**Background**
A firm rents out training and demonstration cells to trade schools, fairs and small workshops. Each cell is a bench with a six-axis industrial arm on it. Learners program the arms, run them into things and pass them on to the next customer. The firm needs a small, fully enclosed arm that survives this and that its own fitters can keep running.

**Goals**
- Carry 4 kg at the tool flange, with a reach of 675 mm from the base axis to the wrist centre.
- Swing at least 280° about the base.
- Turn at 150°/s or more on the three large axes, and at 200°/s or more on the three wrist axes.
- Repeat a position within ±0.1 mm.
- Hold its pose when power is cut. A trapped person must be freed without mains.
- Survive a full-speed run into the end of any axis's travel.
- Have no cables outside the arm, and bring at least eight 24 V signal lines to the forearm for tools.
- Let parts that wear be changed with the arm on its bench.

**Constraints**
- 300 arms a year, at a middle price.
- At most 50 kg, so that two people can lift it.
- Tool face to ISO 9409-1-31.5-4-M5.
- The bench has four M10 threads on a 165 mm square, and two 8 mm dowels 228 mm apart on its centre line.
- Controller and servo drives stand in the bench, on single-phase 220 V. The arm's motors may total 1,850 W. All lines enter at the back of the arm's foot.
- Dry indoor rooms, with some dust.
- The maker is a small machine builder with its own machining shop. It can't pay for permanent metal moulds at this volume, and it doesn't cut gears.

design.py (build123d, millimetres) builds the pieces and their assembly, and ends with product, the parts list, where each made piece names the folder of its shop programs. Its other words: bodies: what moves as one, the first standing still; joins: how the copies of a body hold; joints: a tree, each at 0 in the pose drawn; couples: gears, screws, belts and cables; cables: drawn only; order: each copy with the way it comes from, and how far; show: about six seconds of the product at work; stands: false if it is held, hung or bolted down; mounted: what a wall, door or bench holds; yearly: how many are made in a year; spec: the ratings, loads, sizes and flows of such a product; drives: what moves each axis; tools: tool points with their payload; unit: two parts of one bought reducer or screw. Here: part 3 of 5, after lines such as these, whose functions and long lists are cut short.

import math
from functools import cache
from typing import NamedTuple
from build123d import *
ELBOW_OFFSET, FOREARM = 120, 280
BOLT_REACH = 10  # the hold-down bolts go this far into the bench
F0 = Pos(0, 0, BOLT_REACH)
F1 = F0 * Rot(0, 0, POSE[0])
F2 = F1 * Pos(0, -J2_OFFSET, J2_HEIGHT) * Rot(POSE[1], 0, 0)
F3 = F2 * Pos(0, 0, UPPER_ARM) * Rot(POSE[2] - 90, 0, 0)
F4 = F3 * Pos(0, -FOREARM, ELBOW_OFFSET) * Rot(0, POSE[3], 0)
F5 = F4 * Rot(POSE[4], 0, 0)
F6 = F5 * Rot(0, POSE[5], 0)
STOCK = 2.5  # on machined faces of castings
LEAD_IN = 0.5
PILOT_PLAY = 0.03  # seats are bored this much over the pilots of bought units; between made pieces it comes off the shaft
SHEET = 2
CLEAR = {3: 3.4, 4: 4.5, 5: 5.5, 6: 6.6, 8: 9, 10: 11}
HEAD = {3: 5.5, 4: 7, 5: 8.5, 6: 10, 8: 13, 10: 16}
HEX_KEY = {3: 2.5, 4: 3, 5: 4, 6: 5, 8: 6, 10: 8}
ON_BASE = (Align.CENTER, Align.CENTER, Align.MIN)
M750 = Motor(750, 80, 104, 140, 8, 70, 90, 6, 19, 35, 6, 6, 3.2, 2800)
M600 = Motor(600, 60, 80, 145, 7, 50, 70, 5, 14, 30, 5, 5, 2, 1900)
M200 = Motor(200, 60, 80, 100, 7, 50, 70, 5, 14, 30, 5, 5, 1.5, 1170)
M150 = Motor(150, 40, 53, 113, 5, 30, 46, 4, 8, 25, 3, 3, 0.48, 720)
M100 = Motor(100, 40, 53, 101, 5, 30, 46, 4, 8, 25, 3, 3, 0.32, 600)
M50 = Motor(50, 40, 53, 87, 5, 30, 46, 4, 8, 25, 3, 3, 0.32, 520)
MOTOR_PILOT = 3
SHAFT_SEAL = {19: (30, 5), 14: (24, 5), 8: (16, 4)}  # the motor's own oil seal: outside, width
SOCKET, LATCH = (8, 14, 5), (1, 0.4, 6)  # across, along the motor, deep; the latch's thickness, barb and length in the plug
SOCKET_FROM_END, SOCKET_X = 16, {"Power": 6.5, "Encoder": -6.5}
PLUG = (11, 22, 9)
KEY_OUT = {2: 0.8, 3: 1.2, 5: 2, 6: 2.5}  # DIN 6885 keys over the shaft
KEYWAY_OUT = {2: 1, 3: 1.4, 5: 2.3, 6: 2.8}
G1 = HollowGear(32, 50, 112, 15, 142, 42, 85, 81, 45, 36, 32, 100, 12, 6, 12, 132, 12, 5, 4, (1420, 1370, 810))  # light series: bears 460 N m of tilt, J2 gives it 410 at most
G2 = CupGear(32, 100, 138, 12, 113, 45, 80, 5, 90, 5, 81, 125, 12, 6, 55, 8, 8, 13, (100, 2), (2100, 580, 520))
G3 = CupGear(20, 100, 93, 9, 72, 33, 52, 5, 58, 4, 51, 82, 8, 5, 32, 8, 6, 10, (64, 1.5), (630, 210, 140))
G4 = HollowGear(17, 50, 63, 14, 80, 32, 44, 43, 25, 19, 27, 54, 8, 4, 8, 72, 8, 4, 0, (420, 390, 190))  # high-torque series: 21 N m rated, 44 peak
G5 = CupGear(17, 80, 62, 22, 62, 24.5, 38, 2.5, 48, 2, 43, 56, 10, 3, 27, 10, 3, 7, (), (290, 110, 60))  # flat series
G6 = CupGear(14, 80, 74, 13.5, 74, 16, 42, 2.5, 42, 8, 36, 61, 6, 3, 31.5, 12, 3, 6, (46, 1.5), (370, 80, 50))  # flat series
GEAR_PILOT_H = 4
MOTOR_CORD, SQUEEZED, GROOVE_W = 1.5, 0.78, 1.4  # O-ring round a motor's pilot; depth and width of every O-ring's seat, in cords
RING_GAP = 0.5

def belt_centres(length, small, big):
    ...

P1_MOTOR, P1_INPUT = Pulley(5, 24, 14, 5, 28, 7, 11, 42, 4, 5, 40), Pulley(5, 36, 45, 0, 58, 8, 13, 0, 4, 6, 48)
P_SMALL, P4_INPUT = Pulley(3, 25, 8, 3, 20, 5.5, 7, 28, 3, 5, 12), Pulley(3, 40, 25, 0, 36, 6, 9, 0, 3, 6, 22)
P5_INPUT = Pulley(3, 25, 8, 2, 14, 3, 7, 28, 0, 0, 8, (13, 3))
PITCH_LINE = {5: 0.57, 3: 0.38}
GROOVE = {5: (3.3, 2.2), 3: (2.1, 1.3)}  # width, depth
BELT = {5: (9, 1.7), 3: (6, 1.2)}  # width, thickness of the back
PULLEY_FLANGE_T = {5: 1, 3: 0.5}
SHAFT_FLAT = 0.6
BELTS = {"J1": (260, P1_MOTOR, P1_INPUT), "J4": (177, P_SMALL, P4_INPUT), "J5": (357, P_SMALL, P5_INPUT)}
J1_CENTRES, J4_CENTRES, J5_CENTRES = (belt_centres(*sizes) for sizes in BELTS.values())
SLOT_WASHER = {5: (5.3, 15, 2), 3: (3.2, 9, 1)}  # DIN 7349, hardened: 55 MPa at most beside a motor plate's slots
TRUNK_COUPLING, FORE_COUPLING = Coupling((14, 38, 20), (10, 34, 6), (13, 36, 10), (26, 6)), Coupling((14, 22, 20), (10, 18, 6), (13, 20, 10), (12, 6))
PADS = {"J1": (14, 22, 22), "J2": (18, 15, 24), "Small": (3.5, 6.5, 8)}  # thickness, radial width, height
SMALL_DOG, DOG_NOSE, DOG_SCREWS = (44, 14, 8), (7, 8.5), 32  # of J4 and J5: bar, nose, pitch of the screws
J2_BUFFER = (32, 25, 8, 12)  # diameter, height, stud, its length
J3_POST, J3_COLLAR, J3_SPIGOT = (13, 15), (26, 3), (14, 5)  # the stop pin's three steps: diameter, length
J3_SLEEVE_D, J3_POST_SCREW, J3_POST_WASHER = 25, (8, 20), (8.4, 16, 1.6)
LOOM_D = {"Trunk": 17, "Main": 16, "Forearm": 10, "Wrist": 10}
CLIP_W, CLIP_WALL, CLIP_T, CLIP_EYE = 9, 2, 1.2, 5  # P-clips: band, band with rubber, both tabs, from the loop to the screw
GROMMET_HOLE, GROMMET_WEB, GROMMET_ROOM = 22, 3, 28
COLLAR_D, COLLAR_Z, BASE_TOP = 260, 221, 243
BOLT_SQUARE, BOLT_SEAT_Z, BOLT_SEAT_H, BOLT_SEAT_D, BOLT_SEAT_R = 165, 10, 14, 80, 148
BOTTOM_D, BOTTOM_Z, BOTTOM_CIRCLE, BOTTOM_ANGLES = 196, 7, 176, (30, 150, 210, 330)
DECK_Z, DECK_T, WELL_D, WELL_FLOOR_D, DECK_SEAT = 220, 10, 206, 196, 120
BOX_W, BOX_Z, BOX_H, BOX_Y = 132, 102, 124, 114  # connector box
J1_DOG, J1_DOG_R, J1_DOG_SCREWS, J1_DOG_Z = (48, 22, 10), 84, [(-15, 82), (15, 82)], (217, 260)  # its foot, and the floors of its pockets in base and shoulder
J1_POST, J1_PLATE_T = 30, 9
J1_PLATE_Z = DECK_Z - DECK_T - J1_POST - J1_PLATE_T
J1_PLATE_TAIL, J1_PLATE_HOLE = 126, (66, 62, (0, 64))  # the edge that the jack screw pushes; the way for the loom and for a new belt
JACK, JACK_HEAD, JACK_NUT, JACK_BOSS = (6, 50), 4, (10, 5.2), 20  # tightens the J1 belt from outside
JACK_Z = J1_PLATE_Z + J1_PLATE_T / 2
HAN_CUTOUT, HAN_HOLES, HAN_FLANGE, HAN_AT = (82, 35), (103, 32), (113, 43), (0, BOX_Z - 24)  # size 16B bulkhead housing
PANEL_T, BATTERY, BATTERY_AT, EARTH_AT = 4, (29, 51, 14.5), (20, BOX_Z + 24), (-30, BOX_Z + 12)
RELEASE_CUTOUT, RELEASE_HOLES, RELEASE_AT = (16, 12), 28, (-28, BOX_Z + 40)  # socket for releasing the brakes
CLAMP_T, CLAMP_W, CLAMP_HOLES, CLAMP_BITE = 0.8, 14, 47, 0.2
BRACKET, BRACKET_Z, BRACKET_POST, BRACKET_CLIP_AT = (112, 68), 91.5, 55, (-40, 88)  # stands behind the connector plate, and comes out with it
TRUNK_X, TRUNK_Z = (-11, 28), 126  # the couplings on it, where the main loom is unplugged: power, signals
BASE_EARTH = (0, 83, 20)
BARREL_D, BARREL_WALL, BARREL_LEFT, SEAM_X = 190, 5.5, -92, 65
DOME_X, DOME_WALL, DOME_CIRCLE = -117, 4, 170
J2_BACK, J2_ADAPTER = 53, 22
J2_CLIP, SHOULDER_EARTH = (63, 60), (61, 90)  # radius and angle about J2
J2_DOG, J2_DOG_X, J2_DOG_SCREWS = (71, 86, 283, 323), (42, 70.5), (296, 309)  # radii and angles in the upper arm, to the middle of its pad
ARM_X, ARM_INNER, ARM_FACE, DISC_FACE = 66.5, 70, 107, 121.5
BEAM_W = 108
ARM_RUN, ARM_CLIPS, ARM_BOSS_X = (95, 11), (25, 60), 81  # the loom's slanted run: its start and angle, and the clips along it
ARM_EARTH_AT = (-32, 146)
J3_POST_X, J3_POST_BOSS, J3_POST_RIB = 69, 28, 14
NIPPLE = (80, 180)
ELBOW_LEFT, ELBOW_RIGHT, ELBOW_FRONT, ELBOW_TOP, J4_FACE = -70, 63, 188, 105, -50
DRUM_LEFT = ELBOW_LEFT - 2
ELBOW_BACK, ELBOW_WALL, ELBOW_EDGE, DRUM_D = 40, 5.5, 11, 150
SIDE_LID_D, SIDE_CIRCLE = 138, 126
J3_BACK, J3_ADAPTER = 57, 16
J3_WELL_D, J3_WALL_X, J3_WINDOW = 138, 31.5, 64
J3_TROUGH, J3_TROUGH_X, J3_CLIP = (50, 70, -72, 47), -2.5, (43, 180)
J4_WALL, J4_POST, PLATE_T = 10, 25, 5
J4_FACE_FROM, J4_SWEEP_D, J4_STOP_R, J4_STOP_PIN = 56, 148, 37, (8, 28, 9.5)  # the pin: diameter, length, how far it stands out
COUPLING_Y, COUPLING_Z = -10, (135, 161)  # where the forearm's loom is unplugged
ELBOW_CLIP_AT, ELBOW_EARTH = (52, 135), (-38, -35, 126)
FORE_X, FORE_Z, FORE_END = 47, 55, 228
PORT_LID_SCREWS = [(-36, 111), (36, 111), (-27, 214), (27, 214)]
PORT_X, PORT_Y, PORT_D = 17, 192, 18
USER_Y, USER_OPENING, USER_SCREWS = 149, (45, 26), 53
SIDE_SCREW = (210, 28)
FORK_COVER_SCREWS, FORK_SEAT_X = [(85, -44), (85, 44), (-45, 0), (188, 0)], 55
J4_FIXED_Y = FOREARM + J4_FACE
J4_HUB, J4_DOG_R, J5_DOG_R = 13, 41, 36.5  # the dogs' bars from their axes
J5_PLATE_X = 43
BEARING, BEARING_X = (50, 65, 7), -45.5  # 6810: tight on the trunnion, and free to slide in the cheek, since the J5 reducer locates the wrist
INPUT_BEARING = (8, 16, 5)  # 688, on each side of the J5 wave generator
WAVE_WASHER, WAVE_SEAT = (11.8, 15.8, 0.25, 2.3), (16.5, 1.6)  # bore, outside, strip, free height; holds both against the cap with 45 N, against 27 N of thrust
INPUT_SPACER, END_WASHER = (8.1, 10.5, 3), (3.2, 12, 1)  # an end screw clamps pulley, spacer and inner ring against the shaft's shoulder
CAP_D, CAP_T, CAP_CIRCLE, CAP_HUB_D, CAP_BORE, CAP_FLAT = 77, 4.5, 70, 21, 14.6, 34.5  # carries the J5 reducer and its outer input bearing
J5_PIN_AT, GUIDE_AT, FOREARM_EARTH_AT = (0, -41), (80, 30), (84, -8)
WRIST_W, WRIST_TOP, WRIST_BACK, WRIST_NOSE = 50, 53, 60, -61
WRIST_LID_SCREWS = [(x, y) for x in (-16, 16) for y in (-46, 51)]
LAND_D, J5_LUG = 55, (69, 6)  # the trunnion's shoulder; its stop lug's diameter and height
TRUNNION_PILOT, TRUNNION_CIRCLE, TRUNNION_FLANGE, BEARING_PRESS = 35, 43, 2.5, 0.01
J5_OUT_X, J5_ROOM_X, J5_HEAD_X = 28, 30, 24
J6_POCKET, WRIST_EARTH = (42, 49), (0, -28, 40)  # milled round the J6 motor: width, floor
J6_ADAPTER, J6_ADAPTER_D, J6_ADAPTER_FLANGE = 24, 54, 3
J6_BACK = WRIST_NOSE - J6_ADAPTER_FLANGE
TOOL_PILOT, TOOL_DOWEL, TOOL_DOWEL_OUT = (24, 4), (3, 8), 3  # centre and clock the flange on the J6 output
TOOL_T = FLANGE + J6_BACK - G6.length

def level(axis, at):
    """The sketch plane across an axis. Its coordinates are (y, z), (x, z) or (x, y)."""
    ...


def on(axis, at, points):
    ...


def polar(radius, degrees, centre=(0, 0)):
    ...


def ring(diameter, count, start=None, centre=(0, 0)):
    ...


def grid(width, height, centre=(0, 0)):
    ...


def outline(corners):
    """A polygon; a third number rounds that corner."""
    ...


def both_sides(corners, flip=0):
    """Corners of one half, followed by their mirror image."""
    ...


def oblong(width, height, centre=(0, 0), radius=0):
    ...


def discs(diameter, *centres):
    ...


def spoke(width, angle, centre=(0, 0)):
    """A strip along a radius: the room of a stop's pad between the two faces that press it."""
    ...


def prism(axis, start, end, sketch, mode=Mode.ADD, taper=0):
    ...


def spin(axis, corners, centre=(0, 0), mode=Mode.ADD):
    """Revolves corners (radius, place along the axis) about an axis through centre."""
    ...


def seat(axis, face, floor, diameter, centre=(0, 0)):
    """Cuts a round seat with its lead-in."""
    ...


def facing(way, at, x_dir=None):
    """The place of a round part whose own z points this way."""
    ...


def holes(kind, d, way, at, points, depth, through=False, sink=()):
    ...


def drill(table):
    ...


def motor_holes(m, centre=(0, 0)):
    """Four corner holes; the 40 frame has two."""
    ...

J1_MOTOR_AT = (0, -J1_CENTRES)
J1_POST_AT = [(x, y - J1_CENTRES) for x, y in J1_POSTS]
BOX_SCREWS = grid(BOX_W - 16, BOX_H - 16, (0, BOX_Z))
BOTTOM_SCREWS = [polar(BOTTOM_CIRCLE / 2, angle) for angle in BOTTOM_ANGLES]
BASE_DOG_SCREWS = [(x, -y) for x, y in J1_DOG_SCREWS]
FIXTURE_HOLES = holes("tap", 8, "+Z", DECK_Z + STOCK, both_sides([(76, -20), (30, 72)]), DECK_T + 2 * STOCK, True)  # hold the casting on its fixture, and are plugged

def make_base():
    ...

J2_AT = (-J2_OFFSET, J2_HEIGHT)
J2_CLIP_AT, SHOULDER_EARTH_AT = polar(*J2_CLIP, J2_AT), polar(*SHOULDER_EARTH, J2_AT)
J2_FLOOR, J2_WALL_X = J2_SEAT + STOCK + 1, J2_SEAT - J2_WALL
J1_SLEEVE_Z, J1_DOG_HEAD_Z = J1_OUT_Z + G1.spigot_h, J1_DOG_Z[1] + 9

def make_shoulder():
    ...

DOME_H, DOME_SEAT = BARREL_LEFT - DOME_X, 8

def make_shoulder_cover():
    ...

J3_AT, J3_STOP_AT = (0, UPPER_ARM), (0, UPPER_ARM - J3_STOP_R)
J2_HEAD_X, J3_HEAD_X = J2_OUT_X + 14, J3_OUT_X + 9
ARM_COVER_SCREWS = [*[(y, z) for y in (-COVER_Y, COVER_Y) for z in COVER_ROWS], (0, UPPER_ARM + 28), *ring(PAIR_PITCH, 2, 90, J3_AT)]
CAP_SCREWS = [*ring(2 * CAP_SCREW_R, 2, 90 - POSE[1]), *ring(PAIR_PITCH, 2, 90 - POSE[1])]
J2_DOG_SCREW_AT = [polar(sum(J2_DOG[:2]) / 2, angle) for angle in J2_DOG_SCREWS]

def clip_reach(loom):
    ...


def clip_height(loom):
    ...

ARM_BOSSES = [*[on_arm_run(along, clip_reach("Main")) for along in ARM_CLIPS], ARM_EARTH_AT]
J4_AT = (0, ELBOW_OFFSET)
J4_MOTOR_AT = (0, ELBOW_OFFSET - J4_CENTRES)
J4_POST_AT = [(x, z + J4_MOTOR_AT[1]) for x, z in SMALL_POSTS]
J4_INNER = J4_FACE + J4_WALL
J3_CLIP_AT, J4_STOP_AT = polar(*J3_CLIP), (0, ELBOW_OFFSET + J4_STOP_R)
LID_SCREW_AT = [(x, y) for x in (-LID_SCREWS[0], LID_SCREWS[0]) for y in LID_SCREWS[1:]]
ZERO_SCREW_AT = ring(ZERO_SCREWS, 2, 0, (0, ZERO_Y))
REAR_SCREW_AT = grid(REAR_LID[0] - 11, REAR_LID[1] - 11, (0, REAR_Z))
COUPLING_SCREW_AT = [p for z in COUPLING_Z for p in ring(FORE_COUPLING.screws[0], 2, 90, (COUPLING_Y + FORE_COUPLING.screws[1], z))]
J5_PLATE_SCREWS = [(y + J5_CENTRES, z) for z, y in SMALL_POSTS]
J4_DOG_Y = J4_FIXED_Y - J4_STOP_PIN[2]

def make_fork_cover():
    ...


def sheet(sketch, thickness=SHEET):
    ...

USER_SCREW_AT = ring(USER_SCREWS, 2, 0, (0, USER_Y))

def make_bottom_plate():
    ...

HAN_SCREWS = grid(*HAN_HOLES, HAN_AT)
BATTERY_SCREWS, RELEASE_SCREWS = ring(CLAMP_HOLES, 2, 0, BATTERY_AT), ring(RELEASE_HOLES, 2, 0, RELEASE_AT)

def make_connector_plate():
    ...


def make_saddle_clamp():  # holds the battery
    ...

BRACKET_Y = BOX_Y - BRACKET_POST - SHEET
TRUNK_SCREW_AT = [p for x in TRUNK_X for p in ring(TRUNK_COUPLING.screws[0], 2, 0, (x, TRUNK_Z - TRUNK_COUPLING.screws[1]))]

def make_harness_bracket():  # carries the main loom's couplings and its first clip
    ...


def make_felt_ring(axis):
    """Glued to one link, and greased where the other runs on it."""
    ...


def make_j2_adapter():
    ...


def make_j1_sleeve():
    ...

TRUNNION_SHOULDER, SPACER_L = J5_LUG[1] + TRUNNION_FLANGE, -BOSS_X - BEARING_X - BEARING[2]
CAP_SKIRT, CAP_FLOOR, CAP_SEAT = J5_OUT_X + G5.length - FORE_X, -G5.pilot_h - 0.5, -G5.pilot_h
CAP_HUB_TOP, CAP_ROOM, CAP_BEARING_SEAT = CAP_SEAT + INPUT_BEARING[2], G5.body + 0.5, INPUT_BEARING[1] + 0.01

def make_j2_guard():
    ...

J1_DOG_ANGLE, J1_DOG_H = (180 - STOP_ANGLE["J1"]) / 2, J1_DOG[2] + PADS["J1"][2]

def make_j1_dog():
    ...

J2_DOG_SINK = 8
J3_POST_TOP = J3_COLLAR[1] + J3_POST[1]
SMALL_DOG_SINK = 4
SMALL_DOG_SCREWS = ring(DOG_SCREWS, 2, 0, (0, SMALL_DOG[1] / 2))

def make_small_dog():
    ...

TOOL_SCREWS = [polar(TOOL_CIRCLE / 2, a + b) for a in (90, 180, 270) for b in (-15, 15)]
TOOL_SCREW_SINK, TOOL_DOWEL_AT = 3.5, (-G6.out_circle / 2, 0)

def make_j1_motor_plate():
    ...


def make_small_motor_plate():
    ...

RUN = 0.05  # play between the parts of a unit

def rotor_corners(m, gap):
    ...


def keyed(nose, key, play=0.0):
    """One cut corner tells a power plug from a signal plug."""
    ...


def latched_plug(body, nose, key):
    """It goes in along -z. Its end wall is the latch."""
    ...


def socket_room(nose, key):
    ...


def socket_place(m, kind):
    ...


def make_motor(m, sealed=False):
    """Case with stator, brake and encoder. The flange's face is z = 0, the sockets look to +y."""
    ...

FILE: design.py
def make_shaft_seal(m):
    """Its lip faces the reducer's grease."""
    shaft, r, top, floor = m.shaft / 2, SHAFT_SEAL[m.shaft][0] / 2, MOTOR_PILOT, MOTOR_PILOT - SHAFT_SEAL[m.shaft][1]
    with BuildPart() as part:
        spin("Z", [(shaft + 0.6, floor), (r, floor), (r, top), (r - 1.2, top), (r - 1.2, floor + 1.2), (shaft + 1.8, floor + 1.2), (shaft + 1.4, top - 0.3), (shaft + 0.4, top - 0.3), (shaft - 0.2, top - 1)])
    return part.part


def key_outline(m, out):
    return oblong(m.key, m.shaft / 2 + out, (0, (m.shaft / 2 + out) / 2))


def shaft_end_holes(m):
    return [holes("tap", m.end_screw, "+Z", m.reach, [(0, 0)], 2.5 * m.end_screw)]


@cache
def make_rotor(m):
    with BuildPart() as part:
        spin("Z", rotor_corners(m, 0))
        prism("Z", 0.4 * m.reach, m.reach - 1, key_outline(m, KEY_OUT[m.key]))
        drill(shaft_end_holes(m))
    return part.part


@cache
def make_plug(kind):
    return latched_plug(PLUG, SOCKET, SOCKET_X[kind])


def race(r, z, size):
    """The crossed rollers' vee, rising along z."""
    return [(r, z - size), (r + size, z), (r, z + size)]


def cup_inside(g):
    """Where the output's disc begins, and the middle and size of its race."""
    disc, front = g.length - g.out_depth - 2, g.length - g.out_h
    return disc, (disc + front) / 2, min((front - disc) / 2 - 0.5, g.size / 8)


def cup_screw_at(g):
    return ring(g.circle, g.count, 0 if g is G6 else None)


def cup_output_holes(g):
    dowel = holes("ream", TOOL_DOWEL[0], "+Z", g.length, [TOOL_DOWEL_AT], TOOL_DOWEL[1] - TOOL_DOWEL_OUT)
    return [holes("tap", g.out_screw, "+Z", g.length, ring(g.out_circle, g.out_count), g.out_depth, True), *[dowel] * (g is G6)]


J5_HOUSING_HOLES, J6_SINK = [holes("tap", G5.screw, "-Z", 0, cup_screw_at(G5), 6.5)], 3.5


@cache
def make_cup_housing(g):
    disc, mid, vee = cup_inside(g)
    front, cup = g.length - g.out_h, g.cup / 2 + 0.2
    back = [(cup, -g.pilot_h), (g.pilot / 2, -g.pilot_h)]
    body = [(g.body / 2, g.flange_h), (g.body / 2, front)] if g.body < g.flange else []
    with BuildPart() as part:
        spin("Z", [*back, (g.pilot / 2, 0), (g.flange / 2, 0), (g.flange / 2, g.flange_h), *body, (g.out / 2 + RUN, front), *race(g.out / 2 + RUN, mid, vee)[::-1], (g.out / 2 + RUN, disc + 0.3 * (cup > g.out / 2) - 0.3 * (cup < g.out / 2)), (cup, disc + 0.3 * (cup > g.out / 2) - 0.3 * (cup < g.out / 2))])
        if g.o_ring:
            bore, cord = g.o_ring
            prism("Z", 0, SQUEEZED * cord, discs(bore + 2.4 * cord) - discs(bore - 0.4 * cord), Mode.SUBTRACT)
        drill(J5_HOUSING_HOLES if g is G5 else [holes("drill", CLEAR[g.screw], "+Z", g.flange_h, cup_screw_at(g), g.flange_h, True, (6, J6_SINK) if g is G6 else ())])
    return part.part


@cache
def make_cup_output(g):
    """Flexspline cup with the output flange and the inner race."""
    disc, mid, vee = cup_inside(g)
    rim, cup, hole = 0.5 - g.pilot_h, g.cup / 2, CAP_BEARING_SEAT / 2 if g is G5 else g.out_circle / 2 - g.out_screw - 1
    with BuildPart() as part:
        spin("Z", [(hole, disc - 1), (cup - 0.8, disc - 1), (cup - 0.8, rim), (cup, rim), (cup, disc), (g.out / 2, disc), *race(g.out / 2, mid, vee), (g.out / 2, g.length - LEAD_IN), (g.out / 2 - LEAD_IN, g.length), (hole, g.length)])
        if g is G6:
            seat("Z", g.length, disc - 1, TOOL_PILOT[0])
        drill(cup_output_holes(g))
    return part.part


@cache
def make_wave_generator(g, m, adapter_length):
    """Keyed on the motor's shaft and screwed to its end."""
    rim, cam, tip, hub = 1 - g.pilot_h, g.cup / 2 - 0.8 - RUN, m.reach - adapter_length, m.shaft / 2 + 5
    with BuildPart() as part:
        spin("Z", [(m.shaft / 2, rim), (cam, rim), (cam, rim + 0.4 * g.size), (hub, rim + 0.4 * g.size), (hub, tip + m.end_screw), (CLEAR[m.end_screw] / 2, tip + m.end_screw), (CLEAR[m.end_screw] / 2, tip), (m.shaft / 2, tip)])
        prism("Z", rim, tip, key_outline(m, KEYWAY_OUT[m.key]), Mode.SUBTRACT)
    return part.part


J5_INPUT_REACH, J5_KEY, J5_KEY_Z = 12.5, (2, 2, 6), -5.5
J5_SHAFT_HOLES = [holes("tap", 3, "-Z", -J5_INPUT_REACH, [(0, 0)], 8)]


def make_j5_key():
    with BuildPart() as part:
        prism("Z", J5_KEY_Z, J5_KEY_Z - J5_KEY[2], oblong(*J5_KEY[:2], (INPUT_BEARING[0] / 2 + KEY_OUT[J5_KEY[0]] - J5_KEY[1] / 2, 0)))
    return part.part


def make_j5_input_shaft():
    """The wave generator's shoulders lie between the two input bearings."""
    cam, shaft, collar, rim = G5.cup / 2 - 0.8 - RUN, INPUT_BEARING[0] / 2, INPUT_BEARING[0] / 2 + 1.2, CAP_HUB_D / 2 + 1
    low, high = CAP_HUB_TOP, G5.length - INPUT_BEARING[2]
    with BuildPart() as part:
        spin("Z", [(0, -J5_INPUT_REACH), (shaft, -J5_INPUT_REACH), (shaft, low), (collar, low), (collar, low + 1), (rim, low + 1), (rim, -1), (cam, -1), (cam, low + 4), (collar, low + 4),
                   (collar, high), (shaft, high), (shaft, G5.length - 0.5), (0, G5.length - 0.5)])
        add(make_j5_key(), mode=Mode.SUBTRACT)
        drill(J5_SHAFT_HOLES)
    return part.part


def make_wave_washer():
    """Three waves. It stands on z = 0."""
    bore, outside, strip, _ = WAVE_WASHER
    height = WAVE_SEAT[1] + 0.2  # as fitted, pressing into its seat
    with BuildPart() as wave:
        for angle in range(0, 121, 15):
            rise = (height - strip) * math.sin(math.radians(1.5 * angle)) ** 2
            with BuildSketch(Plane.XZ.rotated((0, 0, angle))):
                add(oblong((outside - bore) / 2, strip, ((outside + bore) / 4, rise + strip / 2)))
        loft()
    with BuildPart() as part:
        with PolarLocations(0, 3):
            add(wave.part)
    return part.part


def hollow_fixed_holes(g):
    return [holes("tap", g.screw, "-Z", 0, ring(g.circle, g.count), g.depth, True)]


def hollow_race(g, gap):
    return race(g.fixed / 2 - 2 + gap, (g.fixed_h + g.length - 3) / 2, 2.5)


@cache
def make_hollow_housing(g):
    """Circular spline with the inner race and the input's cover."""
    shaft, cup, top = g.shaft / 2 + RUN, g.cup / 2 + 0.2, g.length - 3.3
    with BuildPart() as part:
        spin("Z", [(shaft, -GEAR_PILOT_H), (g.pilot / 2, -GEAR_PILOT_H), (g.pilot / 2, 0), (g.fixed / 2, 0), (g.fixed / 2, g.fixed_h), (g.fixed / 2 - 2, g.fixed_h), *hollow_race(g, 0), (g.fixed / 2 - 2, top), (cup, top), (cup, 3), (shaft, 3)])
        drill(hollow_fixed_holes(g))
    return part.part


@cache
def make_hollow_output(g):
    """Flexspline hat with the outer race."""
    shaft, cup, roof, inner = g.shaft / 2 + RUN, g.cup / 2, g.length - 3, g.fixed / 2 - 2 + RUN
    with BuildPart() as part:
        spin("Z", [(inner, g.fixed_h + RING_GAP), (g.out / 2, g.fixed_h + RING_GAP), (g.out / 2, g.length - LEAD_IN), (g.out / 2 - LEAD_IN, g.length), (shaft, g.length), (shaft, roof), (cup - 0.8, roof), (cup - 0.8, 3.5), (cup, 3.5), (cup, roof), (inner, roof), *hollow_race(g, RUN)[::-1]])
        if g.spigot_h:
            prism("Z", g.length, g.length + g.spigot_h, discs(g.pilot) - discs(2 * shaft))
        prism("Z", 0, g.length, discs(CLEAR[g.out_screw], *ring(g.out_circle, g.out_count)), Mode.SUBTRACT)
    return part.part


@cache
def make_hollow_input(g):
    """Wave generator on its hollow shaft, with two flats for the pulley's set screws."""
    shaft, cam, collar = g.shaft / 2, g.cup / 2 - 0.8 - RUN, g.shaft / 2 + 2
    with BuildPart() as part:
        spin("Z", [(g.bore / 2, -g.reach), (shaft, -g.reach), (shaft, 3.1), (collar, 3.1), (collar, 4), (cam, 4), (cam, 12), (collar, 12), (collar, g.length - 3.1), (shaft, g.length - 3.1), (shaft, g.length - 1), (g.bore / 2, g.length - 1)])
        for angle in (0, 90):
            prism("Z", -g.reach, -2 * GEAR_PILOT_H, Rot(0, 0, angle) * oblong(20, 4, (0, shaft - SHAFT_FLAT + 2)), Mode.SUBTRACT)
    return part.part


def pulley_radius(p):
    return p.pitch * p.teeth / (2 * math.pi) - PITCH_LINE[p.pitch]


def track_start(p):
    return p.hub_h + PULLEY_FLANGE_T[p.pitch] * bool(p.flange)


def set_screw_angles(p):
    return (0, 90) if p.set_screw else ()


def set_screw_z(p):
    return p.hub_h - p.set_screw / 2 - 0.4


@cache
def make_pulley(p):
    """The keyway and the first set screw point to +x. The hobbed grooves' flanks and tip radii are not drawn"""
    r, start, flange_t, (width, depth) = pulley_radius(p), track_start(p), PULLEY_FLANGE_T[p.pitch], GROOVE[p.pitch]
    end = start + p.track
    with BuildPart() as part:
        with BuildSketch(Plane.XY.offset(start)):
            Circle(r)
            with PolarLocations(r - depth + width, p.teeth):
                SlotOverall(2 * width, width, mode=Mode.SUBTRACT)
        extrude(amount=p.track)
        prism("Z", 0, start, discs(p.hub))
        for z in (p.hub_h, end) if p.flange else ():
            prism("Z", z, z + flange_t, discs(p.flange))
        prism("Z", 0, end + flange_t, discs(p.bore + PILOT_PLAY), Mode.SUBTRACT)
        if p.key:
            keyway = p.bore / 2 + KEYWAY_OUT[p.key]
            prism("Z", 0, end + flange_t, oblong(keyway, p.key, (keyway / 2, 0)), Mode.SUBTRACT)
        if p.sink:
            prism("Z", end + flange_t, end + flange_t - p.sink[1], discs(p.sink[0]), Mode.SUBTRACT)
        for angle in set_screw_angles(p):
            with Locations(Plane((0, 0, set_screw_z(p)), z_dir=(*polar(1, angle), 0))):
                Cylinder(p.set_screw / 2, p.hub, align=ON_BASE, mode=Mode.SUBTRACT)
    return part.part


def make_belt(axis):
    """From the motor's pulley along +y. Teeth not drawn"""
    _, small, big = BELTS[axis]
    (width, back), far = BELT[small.pitch], (0, belt_centres(*BELTS[axis]))
    slant = math.degrees(math.asin((pulley_radius(small) - pulley_radius(big)) / far[1]))
    with BuildPart() as part:
        with BuildSketch():
            for layer, mode in ((back, Mode.ADD), (0, Mode.SUBTRACT)):
                near_r, far_r = pulley_radius(small) + layer, pulley_radius(big) + layer
                with BuildLine():
                    near_arc = CenterArc((0, 0), near_r, 180 - slant, 180 + 2 * slant)
                    far_arc = CenterArc(far, far_r, slant, 180 - 2 * slant)
                    Line(near_arc @ 1, far_arc @ 0)
                    Line(far_arc @ 1, near_arc @ 0)
                make_face(mode=mode)
        extrude(amount=width / 2, both=True)
    return part.part


def make_o_ring(bore, cord):
    with BuildPart() as part:
        Torus((bore + cord) / 2, cord / 2)
    return part.part


def in_seat(face, cord):
    return face * Pos(0, 0, SQUEEZED * cord / 2)


RING_WALL = {BEARING: 2.5, INPUT_BEARING: 1.3}


def ball_race(sizes, gap):
    """The balls and the seals are drawn as part of the outer ring"""
    r, middle, depth = sizes[0] / 2 + RING_WALL[sizes] + gap, sizes[2] / 2, RING_WALL[sizes] / 2
    return [(r, middle - depth), (r - depth, middle), (r, middle + depth)]


def make_bearing_inner(sizes):
    bore, land, width = sizes[0] / 2, sizes[0] / 2 + RING_WALL[sizes], sizes[2]
    with BuildPart() as part:
        spin("Z", [(bore, 0), (land, 0), *ball_race(sizes, 0), (land, width), (bore, width)])
    return part.part


def make_bearing_outer(sizes):
    inner, seal, outer, width = sizes[0] / 2 + RING_WALL[sizes] + RUN, sizes[1] / 2 - RING_WALL[sizes], sizes[1] / 2, sizes[2]
    with BuildPart() as part:
        spin("Z", [(inner, 0.3), (seal, 0.3), (seal, 0), (outer, 0), (outer, width), (seal, width), (seal, width - 0.3), (inner, width - 0.3), *ball_race(sizes, RUN)[::-1]])
    return part.part


def hexagon(across_flats):
    return outline(ring(across_flats / math.cos(math.radians(30)), 6))


@cache
def make_screw(standard, d, length):
    tip, r = 0.12 * d, d / 2
    shank = [(0, -length), (r - tip, -length), (r, tip - length), (r, 0)]
    with BuildPart() as part:
        if standard == "ISO4762":
            top, key, deep = d, HEX_KEY[d], 0.55 * d
            spin("Z", [*shank, (HEAD[d] / 2, 0), (HEAD[d] / 2, 0.9 * d), (0.45 * HEAD[d], d), (0, d)])
        elif standard == "ISO7380":
            top, key, deep = 0.55 * d, HEX_KEY[d] - 0.5 - 0.5 * (d > 4), 0.35 * d
            spin("Z", [*shank, (0.95 * d, 0), (0.95 * d, 0.1 * d), (0.72 * d, 0.42 * d, d), (0.4 * d, top), (0, top)])
        else:
            top, key, deep = 0, d / 2, min(0.65 * d, length / 2)
            spin("Z", [*shank, (0, 0)])
        prism("Z", top, top - deep, hexagon(key), Mode.SUBTRACT)
    return part.part


POST_SIZES = {5: (8, 8, 12), 4: (7, 0, 10), 3: (5.5, 6, 8)}  # across flats, stud, tapped depth


@cache
def make_post(d, length):
    flats, stud, tapped = POST_SIZES[d]
    with BuildPart() as part:
        prism("Z", 0, length, hexagon(flats))
        if stud:
            prism("Z", 0, -stud, discs(d))
        else:
            prism("Z", 0, tapped, discs(d), Mode.SUBTRACT)
        prism("Z", length, length - tapped, discs(d), Mode.SUBTRACT)
    return part.part


def make_lock_nut():
    with BuildPart() as part:
        prism("Z", 0, 3.2, hexagon(7))
        spin("Z", [(0, 3.2), (3.3, 3.2), (3.3, 4.5), (2.8, 5), (0, 5)])
        prism("Z", 0, 5, discs(4), Mode.SUBTRACT)
    return part.part


def make_jack_screw():
    """A hexagon bolt, threaded to its head."""
    with BuildPart() as part:
        prism("Z", 0, -JACK[1], discs(JACK[0]))
        chamfer(part.edges().sort_by(Axis.Z)[0], 0.6)
        prism("Z", 0, JACK_HEAD, hexagon(JACK_NUT[0]))
    return part.part


def make_jack_nut():
    return sheet(hexagon(JACK_NUT[0]) - discs(JACK[0]), JACK_NUT[1])


@cache
def make_washer(bore, outside, thickness):
    return sheet(discs(outside) - discs(bore), thickness)

def make_post_sleeve():
    with BuildPart() as part:
        prism("Z", J3_COLLAR[1], J3_POST_TOP, discs(J3_SLEEVE_D) - discs(J3_POST[0] - 0.5))  # stretched on
    return part.part


def make_tool_dowel():
    """A diamond pin. Its head is relieved toward the pilot, so that it only clocks the flange."""
    d, length = TOOL_DOWEL
    diamond = outline(both_sides([(0, -0.66 * d), (0.36 * d, 0), (0, 0.66 * d)]))
    with BuildPart() as part:
        Cylinder((d + 0.01) / 2, length, align=ON_BASE)
        chamfer(part.edges().filter_by(GeomType.CIRCLE), 0.3)
        prism("Z", length - TOOL_DOWEL_OUT, length, discs(2 * d) - (discs(d - 0.02) & diamond), Mode.SUBTRACT)
    return part.part


@cache
def make_pad(kind):
    """It stands on z = 0 and is pressed along x."""
    with BuildPart() as part:
        Box(*PADS[kind], align=ON_BASE)
    return part.part


def make_stop_pin():
    with BuildPart() as part:
        Cylinder((J4_STOP_PIN[0] + 0.02) / 2, J4_STOP_PIN[1], align=ON_BASE)
        chamfer(part.edges().filter_by(GeomType.CIRCLE), 0.8)
    return part.part


def make_j2_buffer():
    d, height, stud, length = J2_BUFFER
    with BuildPart() as part:
        spin("Z", [(0, -length), (stud / 2, -length), (stud / 2, 0), (d / 2, 0), (d / 2, height, 1.5), (0, height)])
    return part.part


HAN_FLANGE_T, HAN_INSIDE = 4, 12


def make_base_connector():
    with BuildPart() as part:
        prism("Z", 0, HAN_FLANGE_T, oblong(*HAN_FLANGE, radius=4) - discs(CLEAR[4], *grid(*HAN_HOLES)))
        prism("Z", HAN_FLANGE_T, 29, oblong(93, HAN_FLANGE[1], radius=5))
        prism("Z", 0, -HAN_INSIDE, oblong(HAN_CUTOUT[0] - 4, HAN_CUTOUT[1] - 1, radius=2))
        prism("Z", 29, 18, outline([(-39, -17), (39, -17), (39, 12), (34, 17), (-39, 17)]), Mode.SUBTRACT)  # keyed insert
        prism("Y", -HAN_FLANGE[1] / 2 - 4, HAN_FLANGE[1] / 2 + 4, discs(6, (-30, 11), (30, 11)))  # pins for the hood's levers
    return part.part


USER_DEPTH = 18
USER_TAPS = [holes("tap", 3, "+Z", 0, ring(USER_SCREWS, 2, 0), 5, True)]


def make_user_connector():
    with BuildPart() as part:
        prism("Z", 0, -5, oblong(USER_SCREWS + 7, USER_OPENING[1] + 2, radius=3))
        prism("Z", -5, -USER_DEPTH, oblong(*USER_OPENING, radius=2))
        prism("Z", 0, -11, oblong(USER_OPENING[0] - 3, USER_OPENING[1] - 3, radius=1.5), Mode.SUBTRACT)
        prism("Z", -11, -4, outline(both_sides([(11, -4, 2), (12.5, 4, 2)])))  # D-sub 15 shell
        drill(USER_TAPS)
    return part.part


@cache
def make_port_plug(dimple):
    r = PORT_D / 2
    with BuildPart() as part:
        spin("Z", [(0, -SHEET - 2), (r - 0.5, -SHEET - 2), (r + 0.8, -SHEET), (r, -SHEET), (r, 0), (r + 2.5, 0), (r + 2.5, 2.5, 1.5), (dimple + 1, 2.5), (dimple, 0.5), (0, 0.5)])
    return part.part


def make_battery():
    with BuildPart() as part:
        prism("Y", -BATTERY[1] / 2, BATTERY[1] / 2, oblong(BATTERY[0], BATTERY[2], (0, BATTERY[2] / 2), 5))
    return part.part


RELEASE_FLANGE_T, RELEASE_INSIDE = 2, 10


def make_release_socket():
    with BuildPart() as part:
        prism("Z", 0, RELEASE_FLANGE_T, oblong(RELEASE_HOLES + 8, RELEASE_CUTOUT[1] + 4, radius=3) - discs(CLEAR[3], *ring(RELEASE_HOLES, 2, 0)))
        prism("Z", -RELEASE_INSIDE, 8, oblong(RELEASE_CUTOUT[0] - 1, RELEASE_CUTOUT[1] - 1, radius=2))
        prism("Z", 8, 0, keyed((12, 8), 1), Mode.SUBTRACT)
    return part.part


def coupling_taps(c):
    return [holes("tap", 3, "-X", -c.socket[0] / 2, ring(c.screws[0], 2, 0, (0, c.screws[1])), 6)]


def make_coupling_socket(c, key):
    with BuildPart() as part:
        prism("Z", 0, c.socket[2], oblong(*c.socket[:2], radius=1))
        add(Pos(0, 0, c.socket[2]) * socket_room(c.nose, key), mode=Mode.SUBTRACT)
        drill(coupling_taps(c))
    return part.part


def make_coupling_plug(c, key):
    return latched_plug(c.plug, c.nose, key)


@cache
def make_p_clip(loom):
    """The screw stands at the origin, and the loom runs along x."""
    reach, height, eye = clip_reach(loom), clip_height(loom), CLIP_W / 2
    with BuildPart() as part:
        prism("X", -eye, eye, discs(2 * height, (reach, height)) + oblong(reach + eye, CLIP_T, ((reach - eye) / 2, CLIP_T / 2)) - discs(LOOM_D[loom], (reach, height)))
        prism("Z", 0, CLIP_T, discs(CLEAR[4]), Mode.SUBTRACT)
    return part.part


GROMMET_BORE = {"Forearm": 10, "Wrist": 7}


def make_grommet(loom):
    """Slit, to go round its loom. Its flange lies under z = 0."""
    bore, neck = GROMMET_BORE[loom] / 2, GROMMET_HOLE / 2
    with BuildPart() as part:
        spin("Z", [(bore, -2.5), (neck + 2.5, -2.5, 1), (neck + 2.5, 0), (neck, 0), (neck, GROMMET_WEB), (neck + 1.5, GROMMET_WEB), (neck - 0.5, GROMMET_WEB + 2.5), (bore, GROMMET_WEB + 2.5)])
        prism("Z", -2.5, GROMMET_WEB + 2.5, spoke(0.2, 0), Mode.SUBTRACT)
    return part.part


WASHER_T, LUG_T = 0.5, 1


def make_toothed_washer():
    with BuildPart() as part:
        prism("Z", 0, WASHER_T, outline([polar(3.2 + 0.8 * (k // 2 % 2), 11.25 * k) for k in range(32)]) - discs(4.3))
    return part.part


def make_earth_lug():
    with BuildPart() as part:
        prism("Z", 0, LUG_T, discs(9) + oblong(4, 14, (0, -7)) - discs(4.3))
        prism("Y", -7, -14, discs(4, (0, 2)))
    return part.part


# ---------------------------------------------------------------- where the drives sit
def across(axis, at):
    return level(axis, at).location


FLIP = Rot(0, 180, 0)
J1_GEAR, J1_OUTPUT = (frame * Pos(0, 0, DECK_Z) for frame in (F0, F1))
J1_PLATE_AT = F0 * Pos(*J1_MOTOR_AT, J1_PLATE_Z)
J1_MOTOR = J1_PLATE_AT * Rot(0, 0, -90)
J2_GEAR = F1 * facing("+X", (J2_BACK, *J2_AT))
J2_MOTOR = J2_GEAR * Pos(0, 0, -J2_ADAPTER)
J2_OUTPUT = F2 * facing("+X", (J2_BACK, 0, 0))
J3_GEAR = F3 * facing("+X", (J3_BACK, 0, 0))
J3_MOTOR = J3_GEAR * Pos(0, 0, -J3_ADAPTER)
J3_OUTPUT = F2 * facing("+X", (J3_BACK, *J3_AT))
J4_GEAR = F3 * facing("-Y", (0, J4_FACE, ELBOW_OFFSET))
J4_OUTPUT = F4 * facing("-Y", (0, J4_FIXED_Y, 0))
J4_PLATE_Y = J4_INNER + J4_POST + PLATE_T
J4_PLATE_AT = F3 * facing("-Y", (0, J4_PLATE_Y, J4_MOTOR_AT[1]))
J4_MOTOR = J4_PLATE_AT * Rot(0, 0, 90)
J5_BACK = J5_OUT_X + G5.length
J5_GEAR, J5_OUTPUT = (frame * facing("-X", (J5_BACK, 0, 0)) for frame in (F4, F5))
J5_MOTOR = F4 * facing("+X", (J5_PLATE_X, J5_CENTRES, 0)) * Rot(0, 0, 180)
J5_PLATE_AT = J5_MOTOR * Rot(0, 0, 90)
J6_GEAR, J6_OUTPUT = (frame * facing("-Y", (0, J6_BACK, 0)) for frame in (F5, F6))
J6_MOTOR = J6_GEAR * Pos(0, 0, -J6_ADAPTER)
TOOL_AT = J6_OUTPUT * Pos(0, 0, G6.length)
BEARING_AT = F5 * facing("+X", (BEARING_X, 0, 0))
TRUNNION_AT = BEARING_AT * Pos(0, 0, -TRUNNION_SHOULDER)
INPUT_BEARINGS = [J5_GEAR * Pos(0, 0, z) for z in (CAP_SEAT, G5.length - INPUT_BEARING[2])]
HUB_PLUG_AT = F2 * across("X", DISC_FACE)
PANEL_AT = F0 * across("Y", BOX_Y + PANEL_T)
BATTERY_PLACE = F0 * facing("-Y", (BATTERY_AT[0], BOX_Y, BATTERY_AT[1]))
ELBOW_INSIDE = ELBOW_LEFT + ELBOW_WALL
COUPLINGS = [F3 * facing("+Y", (ELBOW_INSIDE + FORE_COUPLING.socket[0] / 2, COUPLING_Y, z)) for z in COUPLING_Z]  # power, signals
TRUNK_Y = BRACKET_Y - TRUNK_COUPLING.socket[0] / 2
TRUNK_COUPLINGS = [F0 * facing("-Z", (x, TRUNK_Y, TRUNK_Z), (0, -1, 0)) for x in TRUNK_X]

DRIVES = {"J1": (M600, G1), "J2": (M750, G2), "J3": (M200, G3), "J4": (M150, G4), "J5": (M100, G5), "J6": (M50, G6)}
MOTOR_ON = {"J1": ("base", J1_MOTOR, "+Z"), "J2": ("shoulder", J2_MOTOR, "+Z"), "J3": ("elbow", J3_MOTOR, "+Z"), "J4": ("elbow", J4_MOTOR, "-Z"), "J5": ("forearm", J5_MOTOR, "+Z"), "J6": ("wrist", J6_MOTOR, "-Z")}
PLUGS = {kind: {axis: MOTOR_ON[axis][1] * socket_place(m, kind) for axis, (m, _) in DRIVES.items()} for kind in SOCKET_X}

J1_DOGS = [F0 * Pos(0, 0, J1_DOG_Z[0]) * Rot(0, 0, 180), F1 * Pos(0, 0, J1_DOG_Z[1]) * FLIP]
J1_PADS = [J1_DOGS[0] * Rot(0, 0, -side * J1_DOG_ANGLE) * Pos(0, J1_DOG_R, J1_DOG[2]) for side in (1, -1)]
J2_PAD = F2 * across("X", J2_DOG_X[0]) * Rot(0, 0, J2_DOG[3] - 90) * Pos(0, sum(J2_DOG[:2]) / 2, 0)
J3_POST_AT = F2 * facing("-X", (J3_POST_X, *J3_STOP_AT))
SMALL_DOGS = [F4 * facing("+Y", (0, J4_DOG_Y, -J4_DOG_R)), F4 * facing("-X", (-FORE_X, J5_DOG_R, 0), (0, 0, 1))]
SMALL_PADS = [dog * Pos(side * (DOG_NOSE[0] + PADS["Small"][0]) / 2, PADS["Small"][1] / 2 - DOG_NOSE[1], 0) for dog in SMALL_DOGS for side in (1, -1)]

# The harness is held on both sides of J1, J2 and J3.
CLIPS = {
    "Trunk": [F0 * facing("-Y", on("Y", BRACKET_Y, [BRACKET_CLIP_AT])[0], (-1, 0, 0)), F1 * facing("-X", (J2_WALL_X, *J2_CLIP_AT), (0, *polar(1, J2_CLIP[1] + 90)))],
    "Main": [*[F2 * facing("+X", (ARM_BOSS_X, *p), (0, *polar(1, ARM_RUN[1] + 90))) for p in ARM_BOSSES[:2]], F3 * facing("-X", (J3_WALL_X, *J3_CLIP_AT), (0, *polar(1, J3_CLIP[1] + 90)))],
    "Forearm": [F3 * facing("+X", (ELBOW_INSIDE, *ELBOW_CLIP_AT))],
    "Wrist": [F4 * facing("-X", (-FORE_X, *GUIDE_AT))],  # a loose guide: the twist of J5 runs through it
}

# An earth stud on the connector plate and on each link, and the ways that its lugs point: two, but one at the wrist.
EARTH_STUDS = {
    "Plate": ("base", F0 * facing("-Y", (EARTH_AT[0], BOX_Y, EARTH_AT[1])), (-90, 90)),
    "Base": ("base", F0 * facing("-Z", BASE_EARTH), (140, 220)),
    "Shoulder": ("shoulder", F1 * facing("-X", (J2_WALL_X - STOCK, *SHOULDER_EARTH_AT)), (60, -90)),
    "Arm": ("upper arm", F2 * facing("+X", (ARM_BOSS_X, *ARM_EARTH_AT)), (0, 180)),
    "Elbow": ("elbow", F3 * facing("+Y", ELBOW_EARTH), (180, 0)),
    "Forearm": ("forearm", F4 * facing("-X", (-FORE_X, *FOREARM_EARTH_AT)), (45, -90)),
    "Wrist": ("wrist", F5 * Pos(WRIST_EARTH), (180,)),
}
LUGS = {name: [place * Pos(0, 0, WASHER_T + k * LUG_T) * Rot(0, 0, angle) for k, angle in enumerate(angles)] for name, (_, place, angles) in EARTH_STUDS.items()}
EARTH_WASHERS = [place * Pos(0, 0, z) for _, place, angles in EARTH_STUDS.values() for z in (0, WASHER_T + len(angles) * LUG_T)]

# The motors' pulleys have flanges, and guide the belts.
J1_BELT_Z, J4_BELT_Z, J5_BELT_Z = 23.5, 17.5, 21.5  # from the motor's face


def pulley_place(shaft, belt_z, p, on_motor, turn=0):
    """Its hub looks to the motor or the reducer that carries it."""
    reach = track_start(p) + p.track / 2
    return shaft * (Pos(0, 0, belt_z - reach) * Rot(0, 0, 90) if on_motor else Pos(0, 0, belt_z + reach) * FLIP * Rot(0, 0, turn))


PULLEYS = {
    "J1 motor pulley-1": (P1_MOTOR, pulley_place(J1_MOTOR, J1_BELT_Z, P1_MOTOR, True), "J1 rotor"),
    "J1 input pulley-1": (P1_INPUT, pulley_place(J1_GEAR, J1_PLATE_Z + J1_BELT_Z - DECK_Z, P1_INPUT, False), "J1 input"),
    "Small pulley-1": (P_SMALL, pulley_place(J4_MOTOR, J4_BELT_Z, P_SMALL, True), "J4 rotor"),
    "J4 input pulley-1": (P4_INPUT, pulley_place(J4_GEAR, J4_FACE - J4_PLATE_Y + J4_BELT_Z, P4_INPUT, False), "J4 input"),
    "Small pulley-2": (P_SMALL, pulley_place(J5_MOTOR, J5_BELT_Z, P_SMALL, True), "J5 rotor"),
    "J5 input pulley-1": (P5_INPUT, pulley_place(J5_GEAR, J5_BACK - J5_PLATE_X - J5_BELT_Z, P5_INPUT, False, 180), "J5 input"),
}
J5_END_SEAT = track_start(P5_INPUT) + P5_INPUT.track + PULLEY_FLANGE_T[P5_INPUT.pitch] - P5_INPUT.sink[1]


# ---------------------------------------------------------------- screws
class Screws(NamedTuple):
    body: str
    standard: str
    d: int
    length: int
    places: list


def cap(body, d, length, frame, way, at, points, standard="ISO4762"):
    return Screws(body, standard, d, length, [frame * facing(way, p) for p in on(way, at, points)])


def button(*sizes):
    return cap(*sizes, "ISO7380")


def motor_screws(body, m, length, place):
    return cap(body, m.screw, length, place, "-Z", -m.flange, motor_holes(m))


def set_screws(copy):
    p, place, body = PULLEYS[copy]
    tips = (KEY_OUT[p.key], 0) if p.key else (-SHAFT_FLAT, -SHAFT_FLAT)  # on the key and on the shaft, or on two flats
    return Screws(body, "ISO4026", p.set_screw, p.set_length,
                  [place * Plane((*polar(p.bore / 2 + tip + p.set_length, a), set_screw_z(p)), z_dir=(*polar(1, a), 0)).location for a, tip in zip(set_screw_angles(p), tips)])


def end_screw(body, m, length, place):
    return cap(body, m.end_screw, length, place, "+Z", m.reach + m.end_screw, [(0, 0)])


def clip_screws(body, length, *places):
    return Screws(body, "ISO4762", 4, length, [place * Pos(0, 0, CLIP_T) for place in places])


def dog_screws(place):
    return cap("forearm", 4, 12, place, "+Z", SMALL_DOG[2] - SMALL_DOG_SINK, SMALL_DOG_SCREWS)


# All but the earth screws and the foot bolts go in with medium thread locker. Cap screws are 12.9; those of the lids and covers A2.
# Into aluminium: M3 1.3, M4 3, M5 6, M6 10, M8 22, M10 40 N m. The J3 post screw, into steel: 30 N m.
SCREWS = {
    "Foot bolt": cap("base", 10, BOLT_SEAT_Z + BOLT_REACH, F0, "+Z", BOLT_SEAT_Z, grid(BOLT_SQUARE, BOLT_SQUARE)),
    "Bottom plate screw": button("base", 4, 8, F0, "-Z", BOTTOM_Z - SHEET, BOTTOM_SCREWS),
    "Connector plate screw": cap("base", 4, 10, F0, "+Y", BOX_Y + PANEL_T, BOX_SCREWS),
    "Connector screw": cap("base", 4, 16, F0, "+Y", BOX_Y + PANEL_T + HAN_FLANGE_T, HAN_SCREWS),
    "Battery clamp screw": cap("base", 3, 4, F0, "-Y", BOX_Y - CLAMP_T, BATTERY_SCREWS),
    "Release socket screw": cap("base", 3, 6, F0, "+Y", BOX_Y + PANEL_T + RELEASE_FLANGE_T, RELEASE_SCREWS),
    **{f"{name} earth screw": cap(body, 4, 8, place, "+Z", len(lugs) * LUG_T + 2 * WASHER_T, [(0, 0)]) for name, (body, place, lugs) in EARTH_STUDS.items()},
    "Deck plug screw": cap("base", 8, 10, F0, "+Z", DECK_Z + STOCK, [(p.X, p.Y) for p in FIXTURE_HOLES.points], "ISO4026"),
    "Base dog screw": cap("base", 8, 16, F0, "-Z", DECK_Z - DECK_T, BASE_DOG_SCREWS),
    "Shoulder dog screw": cap("shoulder", 8, 18, F1, "+Z", J1_DOG_HEAD_Z, J1_DOG_SCREWS),
    "J1 housing screw": cap("base", G1.screw, 20, F0, "-Z", DECK_Z - DECK_T, ring(G1.circle, G1.count)),
    "J1 output screw": cap("shoulder", G1.out_screw, 35, F1, "-Z", DECK_Z + G1.fixed_h + RING_GAP, ring(G1.out_circle, G1.out_count)),
    "J1 plate screw": cap("base", 5, 20, F0, "-Z", J1_PLATE_Z - SLOT_WASHER[5][2], J1_POST_AT),
    "J1 jack screw": cap("base", *JACK, F0, "+Y", J1_PLATE_TAIL - J1_CENTRES + JACK[1], [(0, JACK_Z)], "ISO4017"),
    "Bracket screw": button("base", 4, 8, F0, "-Y", BRACKET_Y, HAN_SCREWS),
    "Trunk socket screw": button("base", 3, 6, F0, "+Y", BRACKET_Y + SHEET, TRUNK_SCREW_AT),
    "Base clip screw": clip_screws("base", 10, CLIPS["Trunk"][0]),
    "J1 motor screw": motor_screws("base", M600, 16, J1_MOTOR),
    "J1 motor set screw": set_screws("J1 motor pulley-1"),
    "J1 input set screw": set_screws("J1 input pulley-1"),
    "J2 motor screw": motor_screws("shoulder", M750, 16, J2_MOTOR),
    "J2 shaft screw": end_screw("J2 rotor", M750, 20, J2_MOTOR),
    "J2 housing screw": cap("shoulder", G2.screw, 45, J2_GEAR, "+Z", G2.flange_h, cup_screw_at(G2)),
    "J2 output screw": cap("upper arm", G2.out_screw, 25, F2, "+X", J2_HEAD_X, ring(G2.out_circle, G2.out_count)),
    "J2 clip screw": clip_screws("shoulder", 8, CLIPS["Trunk"][1]),
    "J2 dog screw": cap("upper arm", 6, 30, F2, "-X", J2_DOG_X[0] + J2_DOG_SINK, J2_DOG_SCREW_AT),
    "Shoulder cover screw": cap("shoulder", 4, 16, F1, "-X", BARREL_LEFT - DOME_SEAT, ring(DOME_CIRCLE, 6, centre=J2_AT)),
    "Hub cap screw": button("upper arm", 3, 8, F2, "+X", DISC_FACE + SHEET, CAP_SCREWS[:2]),
    "Hub plug screw": button("upper arm", 3, 8, F2, "+X", DISC_FACE + SHEET, CAP_SCREWS[2:]),
    "Arm cover screw": cap("upper arm", 3, 8, F2, "+X", ARM_FACE + SHEET, ARM_COVER_SCREWS),
    "Arm clip screw": clip_screws("upper arm", 6, *CLIPS["Main"][:2]),
    "J3 post screw": cap("upper arm", *J3_POST_SCREW, F2, "+X", ARM_BOSS_X + J3_POST_WASHER[2], [J3_STOP_AT]),
    "Arm plug screw": cap("upper arm", 5, 6, F2, "-Y", -BEAM_W / 2 - 3, [NIPPLE]),
    "J3 motor screw": motor_screws("elbow", M200, 14, J3_MOTOR),
    "J3 shaft screw": end_screw("J3 rotor", M200, 16, J3_MOTOR),
    "J3 housing screw": cap("elbow", G3.screw, 35, J3_GEAR, "+Z", G3.flange_h, cup_screw_at(G3)),
    "J3 output screw": cap("upper arm", G3.out_screw, 18, F2, "+X", J3_HEAD_X, ring(G3.out_circle, G3.out_count, centre=J3_AT)),
    "Side lid screw": button("elbow", 4, 10, F3, "-X", DRUM_LEFT - SHEET, ring(SIDE_CIRCLE, 6)),
    "Rear lid screw": button("elbow", 4, 8, F3, "+Y", ELBOW_TOP + SHEET, REAR_SCREW_AT),
    "Elbow lid screw": cap("elbow", 4, 10, F3, "+Z", ELBOW_FRONT, LID_SCREW_AT),
    "Zero plate screw": button("elbow", 3, 6, F3, "+Z", ELBOW_FRONT + SHEET, ZERO_SCREW_AT),
    "Coupling screw": button("elbow", 3, 10, F3, "-X", ELBOW_LEFT, COUPLING_SCREW_AT),
    "J3 clip screw": clip_screws("elbow", 8, CLIPS["Main"][2]),
    "J4 clip screw": button("elbow", 4, 14, F3, "-X", ELBOW_LEFT, [ELBOW_CLIP_AT]),
    "J4 housing screw": cap("elbow", G4.screw, 16, F3, "+Y", J4_INNER, ring(G4.circle, G4.count, centre=J4_AT)),
    "J4 output screw": cap("forearm", G4.out_screw, 25, F4, "+Y", J4_FIXED_Y - G4.fixed_h - RING_GAP, ring(G4.out_circle, G4.out_count)),
    "J4 plate screw": cap("elbow", 3, 12, F3, "+Y", J4_PLATE_Y + SLOT_WASHER[3][2], J4_POST_AT),
    "J4 motor screw": motor_screws("elbow", M150, 10, J4_MOTOR),
    "J4 motor set screw": set_screws("Small pulley-1"),
    "J4 input set screw": set_screws("J4 input pulley-1"),
    "J4 dog screw": dog_screws(SMALL_DOGS[0]),
    "J5 dog screw": dog_screws(SMALL_DOGS[1]),
    "Forearm plug screw": button("forearm", 4, 6, F4, "+X", FORE_X, [SIDE_SCREW]),
    "J5 housing screw": cap("forearm", G5.screw, 10, J5_GEAR, "-Z", -CAP_T, cup_screw_at(G5)),
    "J5 mounting screw": cap("forearm", 3, 18, J5_GEAR, "-Z", -CAP_T, ring(CAP_CIRCLE, 6)),
    "J5 output screw": cap("wrist", G5.out_screw, 10, F5, "-X", J5_HEAD_X, ring(G5.out_circle, G5.out_count)),
    "J5 plate screw": cap("forearm", 3, 12, F4, "+X", J5_PLATE_X + PLATE_T + SLOT_WASHER[3][2], J5_PLATE_SCREWS),
    "J5 motor screw": motor_screws("forearm", M100, 10, J5_MOTOR),
    "J5 motor set screw": set_screws("Small pulley-2"),
    "J5 input screw": button("J5 input", 3, 8, PULLEYS["J5 input pulley-1"][1], "+Z", J5_END_SEAT + END_WASHER[2], [(0, 0)]),
    "Trunnion screw": cap("wrist", 3, 20, TRUNNION_AT, "-Z", J5_LUG[1], ring(TRUNNION_CIRCLE, 4)),
    "Clip screw": clip_screws("forearm", 8, *CLIPS["Wrist"]),
    "Right cover screw": cap("forearm", 4, 14, F4, "+X", FORK_SEAT_X, FORK_COVER_SCREWS),
    "Left cover screw": cap("forearm", 4, 14, F4, "-X", -FORK_SEAT_X, FORK_COVER_SCREWS),
    "Port lid screw": button("forearm", 4, 8, F4, "+Z", FORE_Z, PORT_LID_SCREWS),
    "User connector screw": button("forearm", 3, 6, F4, "+Z", FORE_Z, USER_SCREW_AT),
    "J6 motor screw": motor_screws("wrist", M50, 10, J6_MOTOR),
    "J6 shaft screw": end_screw("J6 rotor", M50, 8, J6_MOTOR),
    "J6 housing screw": cap("wrist", G6.screw, 20, J6_GEAR, "+Z", G6.flange_h - J6_SINK, cup_screw_at(G6)),
    "Tool flange screw": cap("flange", 3, 10, TOOL_AT, "+Z", TOOL_T - TOOL_SCREW_SINK, TOOL_SCREWS),
    "Wrist lid screw": cap("wrist", 3, 8, F5, "+Z", WRIST_TOP + SHEET, WRIST_LID_SCREWS),
}

WASHERS = {"J1 plate washer": SLOT_WASHER[5], "J4 plate washer": SLOT_WASHER[3], "J5 plate washer": SLOT_WASHER[3], "J3 post washer": J3_POST_WASHER, "J5 input washer": END_WASHER}


def screws(name):
    s = SCREWS[name]
    return [place * make_screw(s.standard, s.d, s.length) for place in s.places]


def screw_on(washer):
    return SCREWS[washer.replace("washer", "screw")]


def washers(name):
    return [place * FLIP * make_washer(*WASHERS[name]) for place in screw_on(name).places]


if __name__ == "__main__":
    fork_cover, small_pulley, small_plate, j1_dog, small_dog = make_fork_cover(), make_pulley(P_SMALL), make_small_motor_plate(), make_j1_dog(), make_small_dog()
    input_inner, input_outer, earth_lug, toothed_washer = make_bearing_inner(INPUT_BEARING), make_bearing_outer(INPUT_BEARING), make_earth_lug(), make_toothed_washer()
    assembly = Compound(children=[
        F0 * make_base(),  # Base-1
        F0 * across("Z", BOTTOM_Z - SHEET) * make_bottom_plate(),  # Bottom plate-1
        PANEL_AT * make_connector_plate(),  # Connector plate-1
        F0 * facing("+Y", (HAN_AT[0], BOX_Y + PANEL_T, HAN_AT[1])) * make_base_connector(),  # Base connector-1
        BATTERY_PLACE * make_battery(),  # Encoder battery-1
        BATTERY_PLACE * make_saddle_clamp(),  # Saddle clamp-1
        F0 * facing("+Y", (RELEASE_AT[0], BOX_Y + PANEL_T, RELEASE_AT[1])) * make_release_socket(),  # Brake release socket-1
        *[place * earth_lug for places in LUGS.values() for place in places],  # Earth lug
        *[place * toothed_washer for place in EARTH_WASHERS],  # Toothed washer
        *[F0 * facing("-Y", p) * make_post(4, BRACKET_POST) for p in on("Y", BOX_Y, HAN_SCREWS)],  # Bracket standoff
        F0 * across("Y", BRACKET_Y + SHEET) * make_harness_bracket(),  # Harness bracket-1
        TRUNK_COUPLINGS[0] * make_coupling_socket(TRUNK_COUPLING, 1),  # Trunk power socket-1
        TRUNK_COUPLINGS[0] * Pos(0, 0, TRUNK_COUPLING.socket[2]) * make_coupling_plug(TRUNK_COUPLING, 1),  # Trunk power plug-1
        TRUNK_COUPLINGS[1] * make_coupling_socket(TRUNK_COUPLING, -1),  # Trunk signal socket-1
        TRUNK_COUPLINGS[1] * Pos(0, 0, TRUNK_COUPLING.socket[2]) * make_coupling_plug(TRUNK_COUPLING, -1),  # Trunk signal plug-1
        *[place * make_p_clip("Trunk") for place in CLIPS["Trunk"]],  # Trunk clip
        *[place * make_p_clip("Main") for place in CLIPS["Main"]],  # Main clip
        *[place * make_plug("Power") for place in PLUGS["Power"].values()],  # Power plug
        *[place * make_plug("Encoder") for place in PLUGS["Encoder"].values()],  # Encoder plug
        *[place * j1_dog for place in J1_DOGS],  # J1 dog
        *[place * make_pad("J1") for place in J1_PADS],  # J1 buffer
        F0 * across("Z", BASE_TOP) * make_felt_ring("J1"),  # J1 felt ring-1
        J1_GEAR * make_hollow_housing(G1),  # J1 circular spline-1
        J1_OUTPUT * make_hollow_output(G1),  # J1 flexspline-1
        J1_GEAR * make_hollow_input(G1),  # J1 wave generator-1
        F1 * Pos(0, 0, J1_SLEEVE_Z) * make_j1_sleeve(),  # J1 cable sleeve-1
        PULLEYS["J1 input pulley-1"][1] * make_pulley(P1_INPUT),  # J1 input pulley-1
        PULLEYS["J1 motor pulley-1"][1] * make_pulley(P1_MOTOR),  # J1 motor pulley-1

        J1_PLATE_AT * Pos(0, 0, J1_BELT_Z) * make_belt("J1"),  # J1 belt-1
        *[F0 * facing("-Z", (*p, DECK_Z - DECK_T)) * make_post(5, J1_POST) for p in J1_POST_AT],  # J1 standoff
        J1_PLATE_AT * make_j1_motor_plate(),  # J1 motor plate-1
        F0 * facing("+Y", (0, BOX_Y, JACK_Z)) * make_jack_nut(),  # J1 jack nut-1
        J1_MOTOR * make_motor(M600),  # J1 motor-1
        J1_MOTOR * make_rotor(M600),  # J1 rotor-1

        F1 * make_shoulder(),  # Shoulder-1
        F1 * facing("-X", (BARREL_LEFT, *J2_AT)) * Rot(0, 0, 30) * make_shoulder_cover(),  # Shoulder cover-1
        F1 * facing("+X", (SEAM_X, *J2_AT)) * make_felt_ring("J2"),  # J2 felt ring-1
        J2_GEAR * make_j2_guard(),  # J2 loom guard-1
        J2_MOTOR * make_motor(M750, sealed=True),  # J2 motor-1
        J2_MOTOR * make_rotor(M750),  # J2 rotor-1
        J2_MOTOR * make_shaft_seal(M750),  # J2 shaft seal-1
        J2_GEAR * make_j2_adapter(),  # J2 motor adapter-1
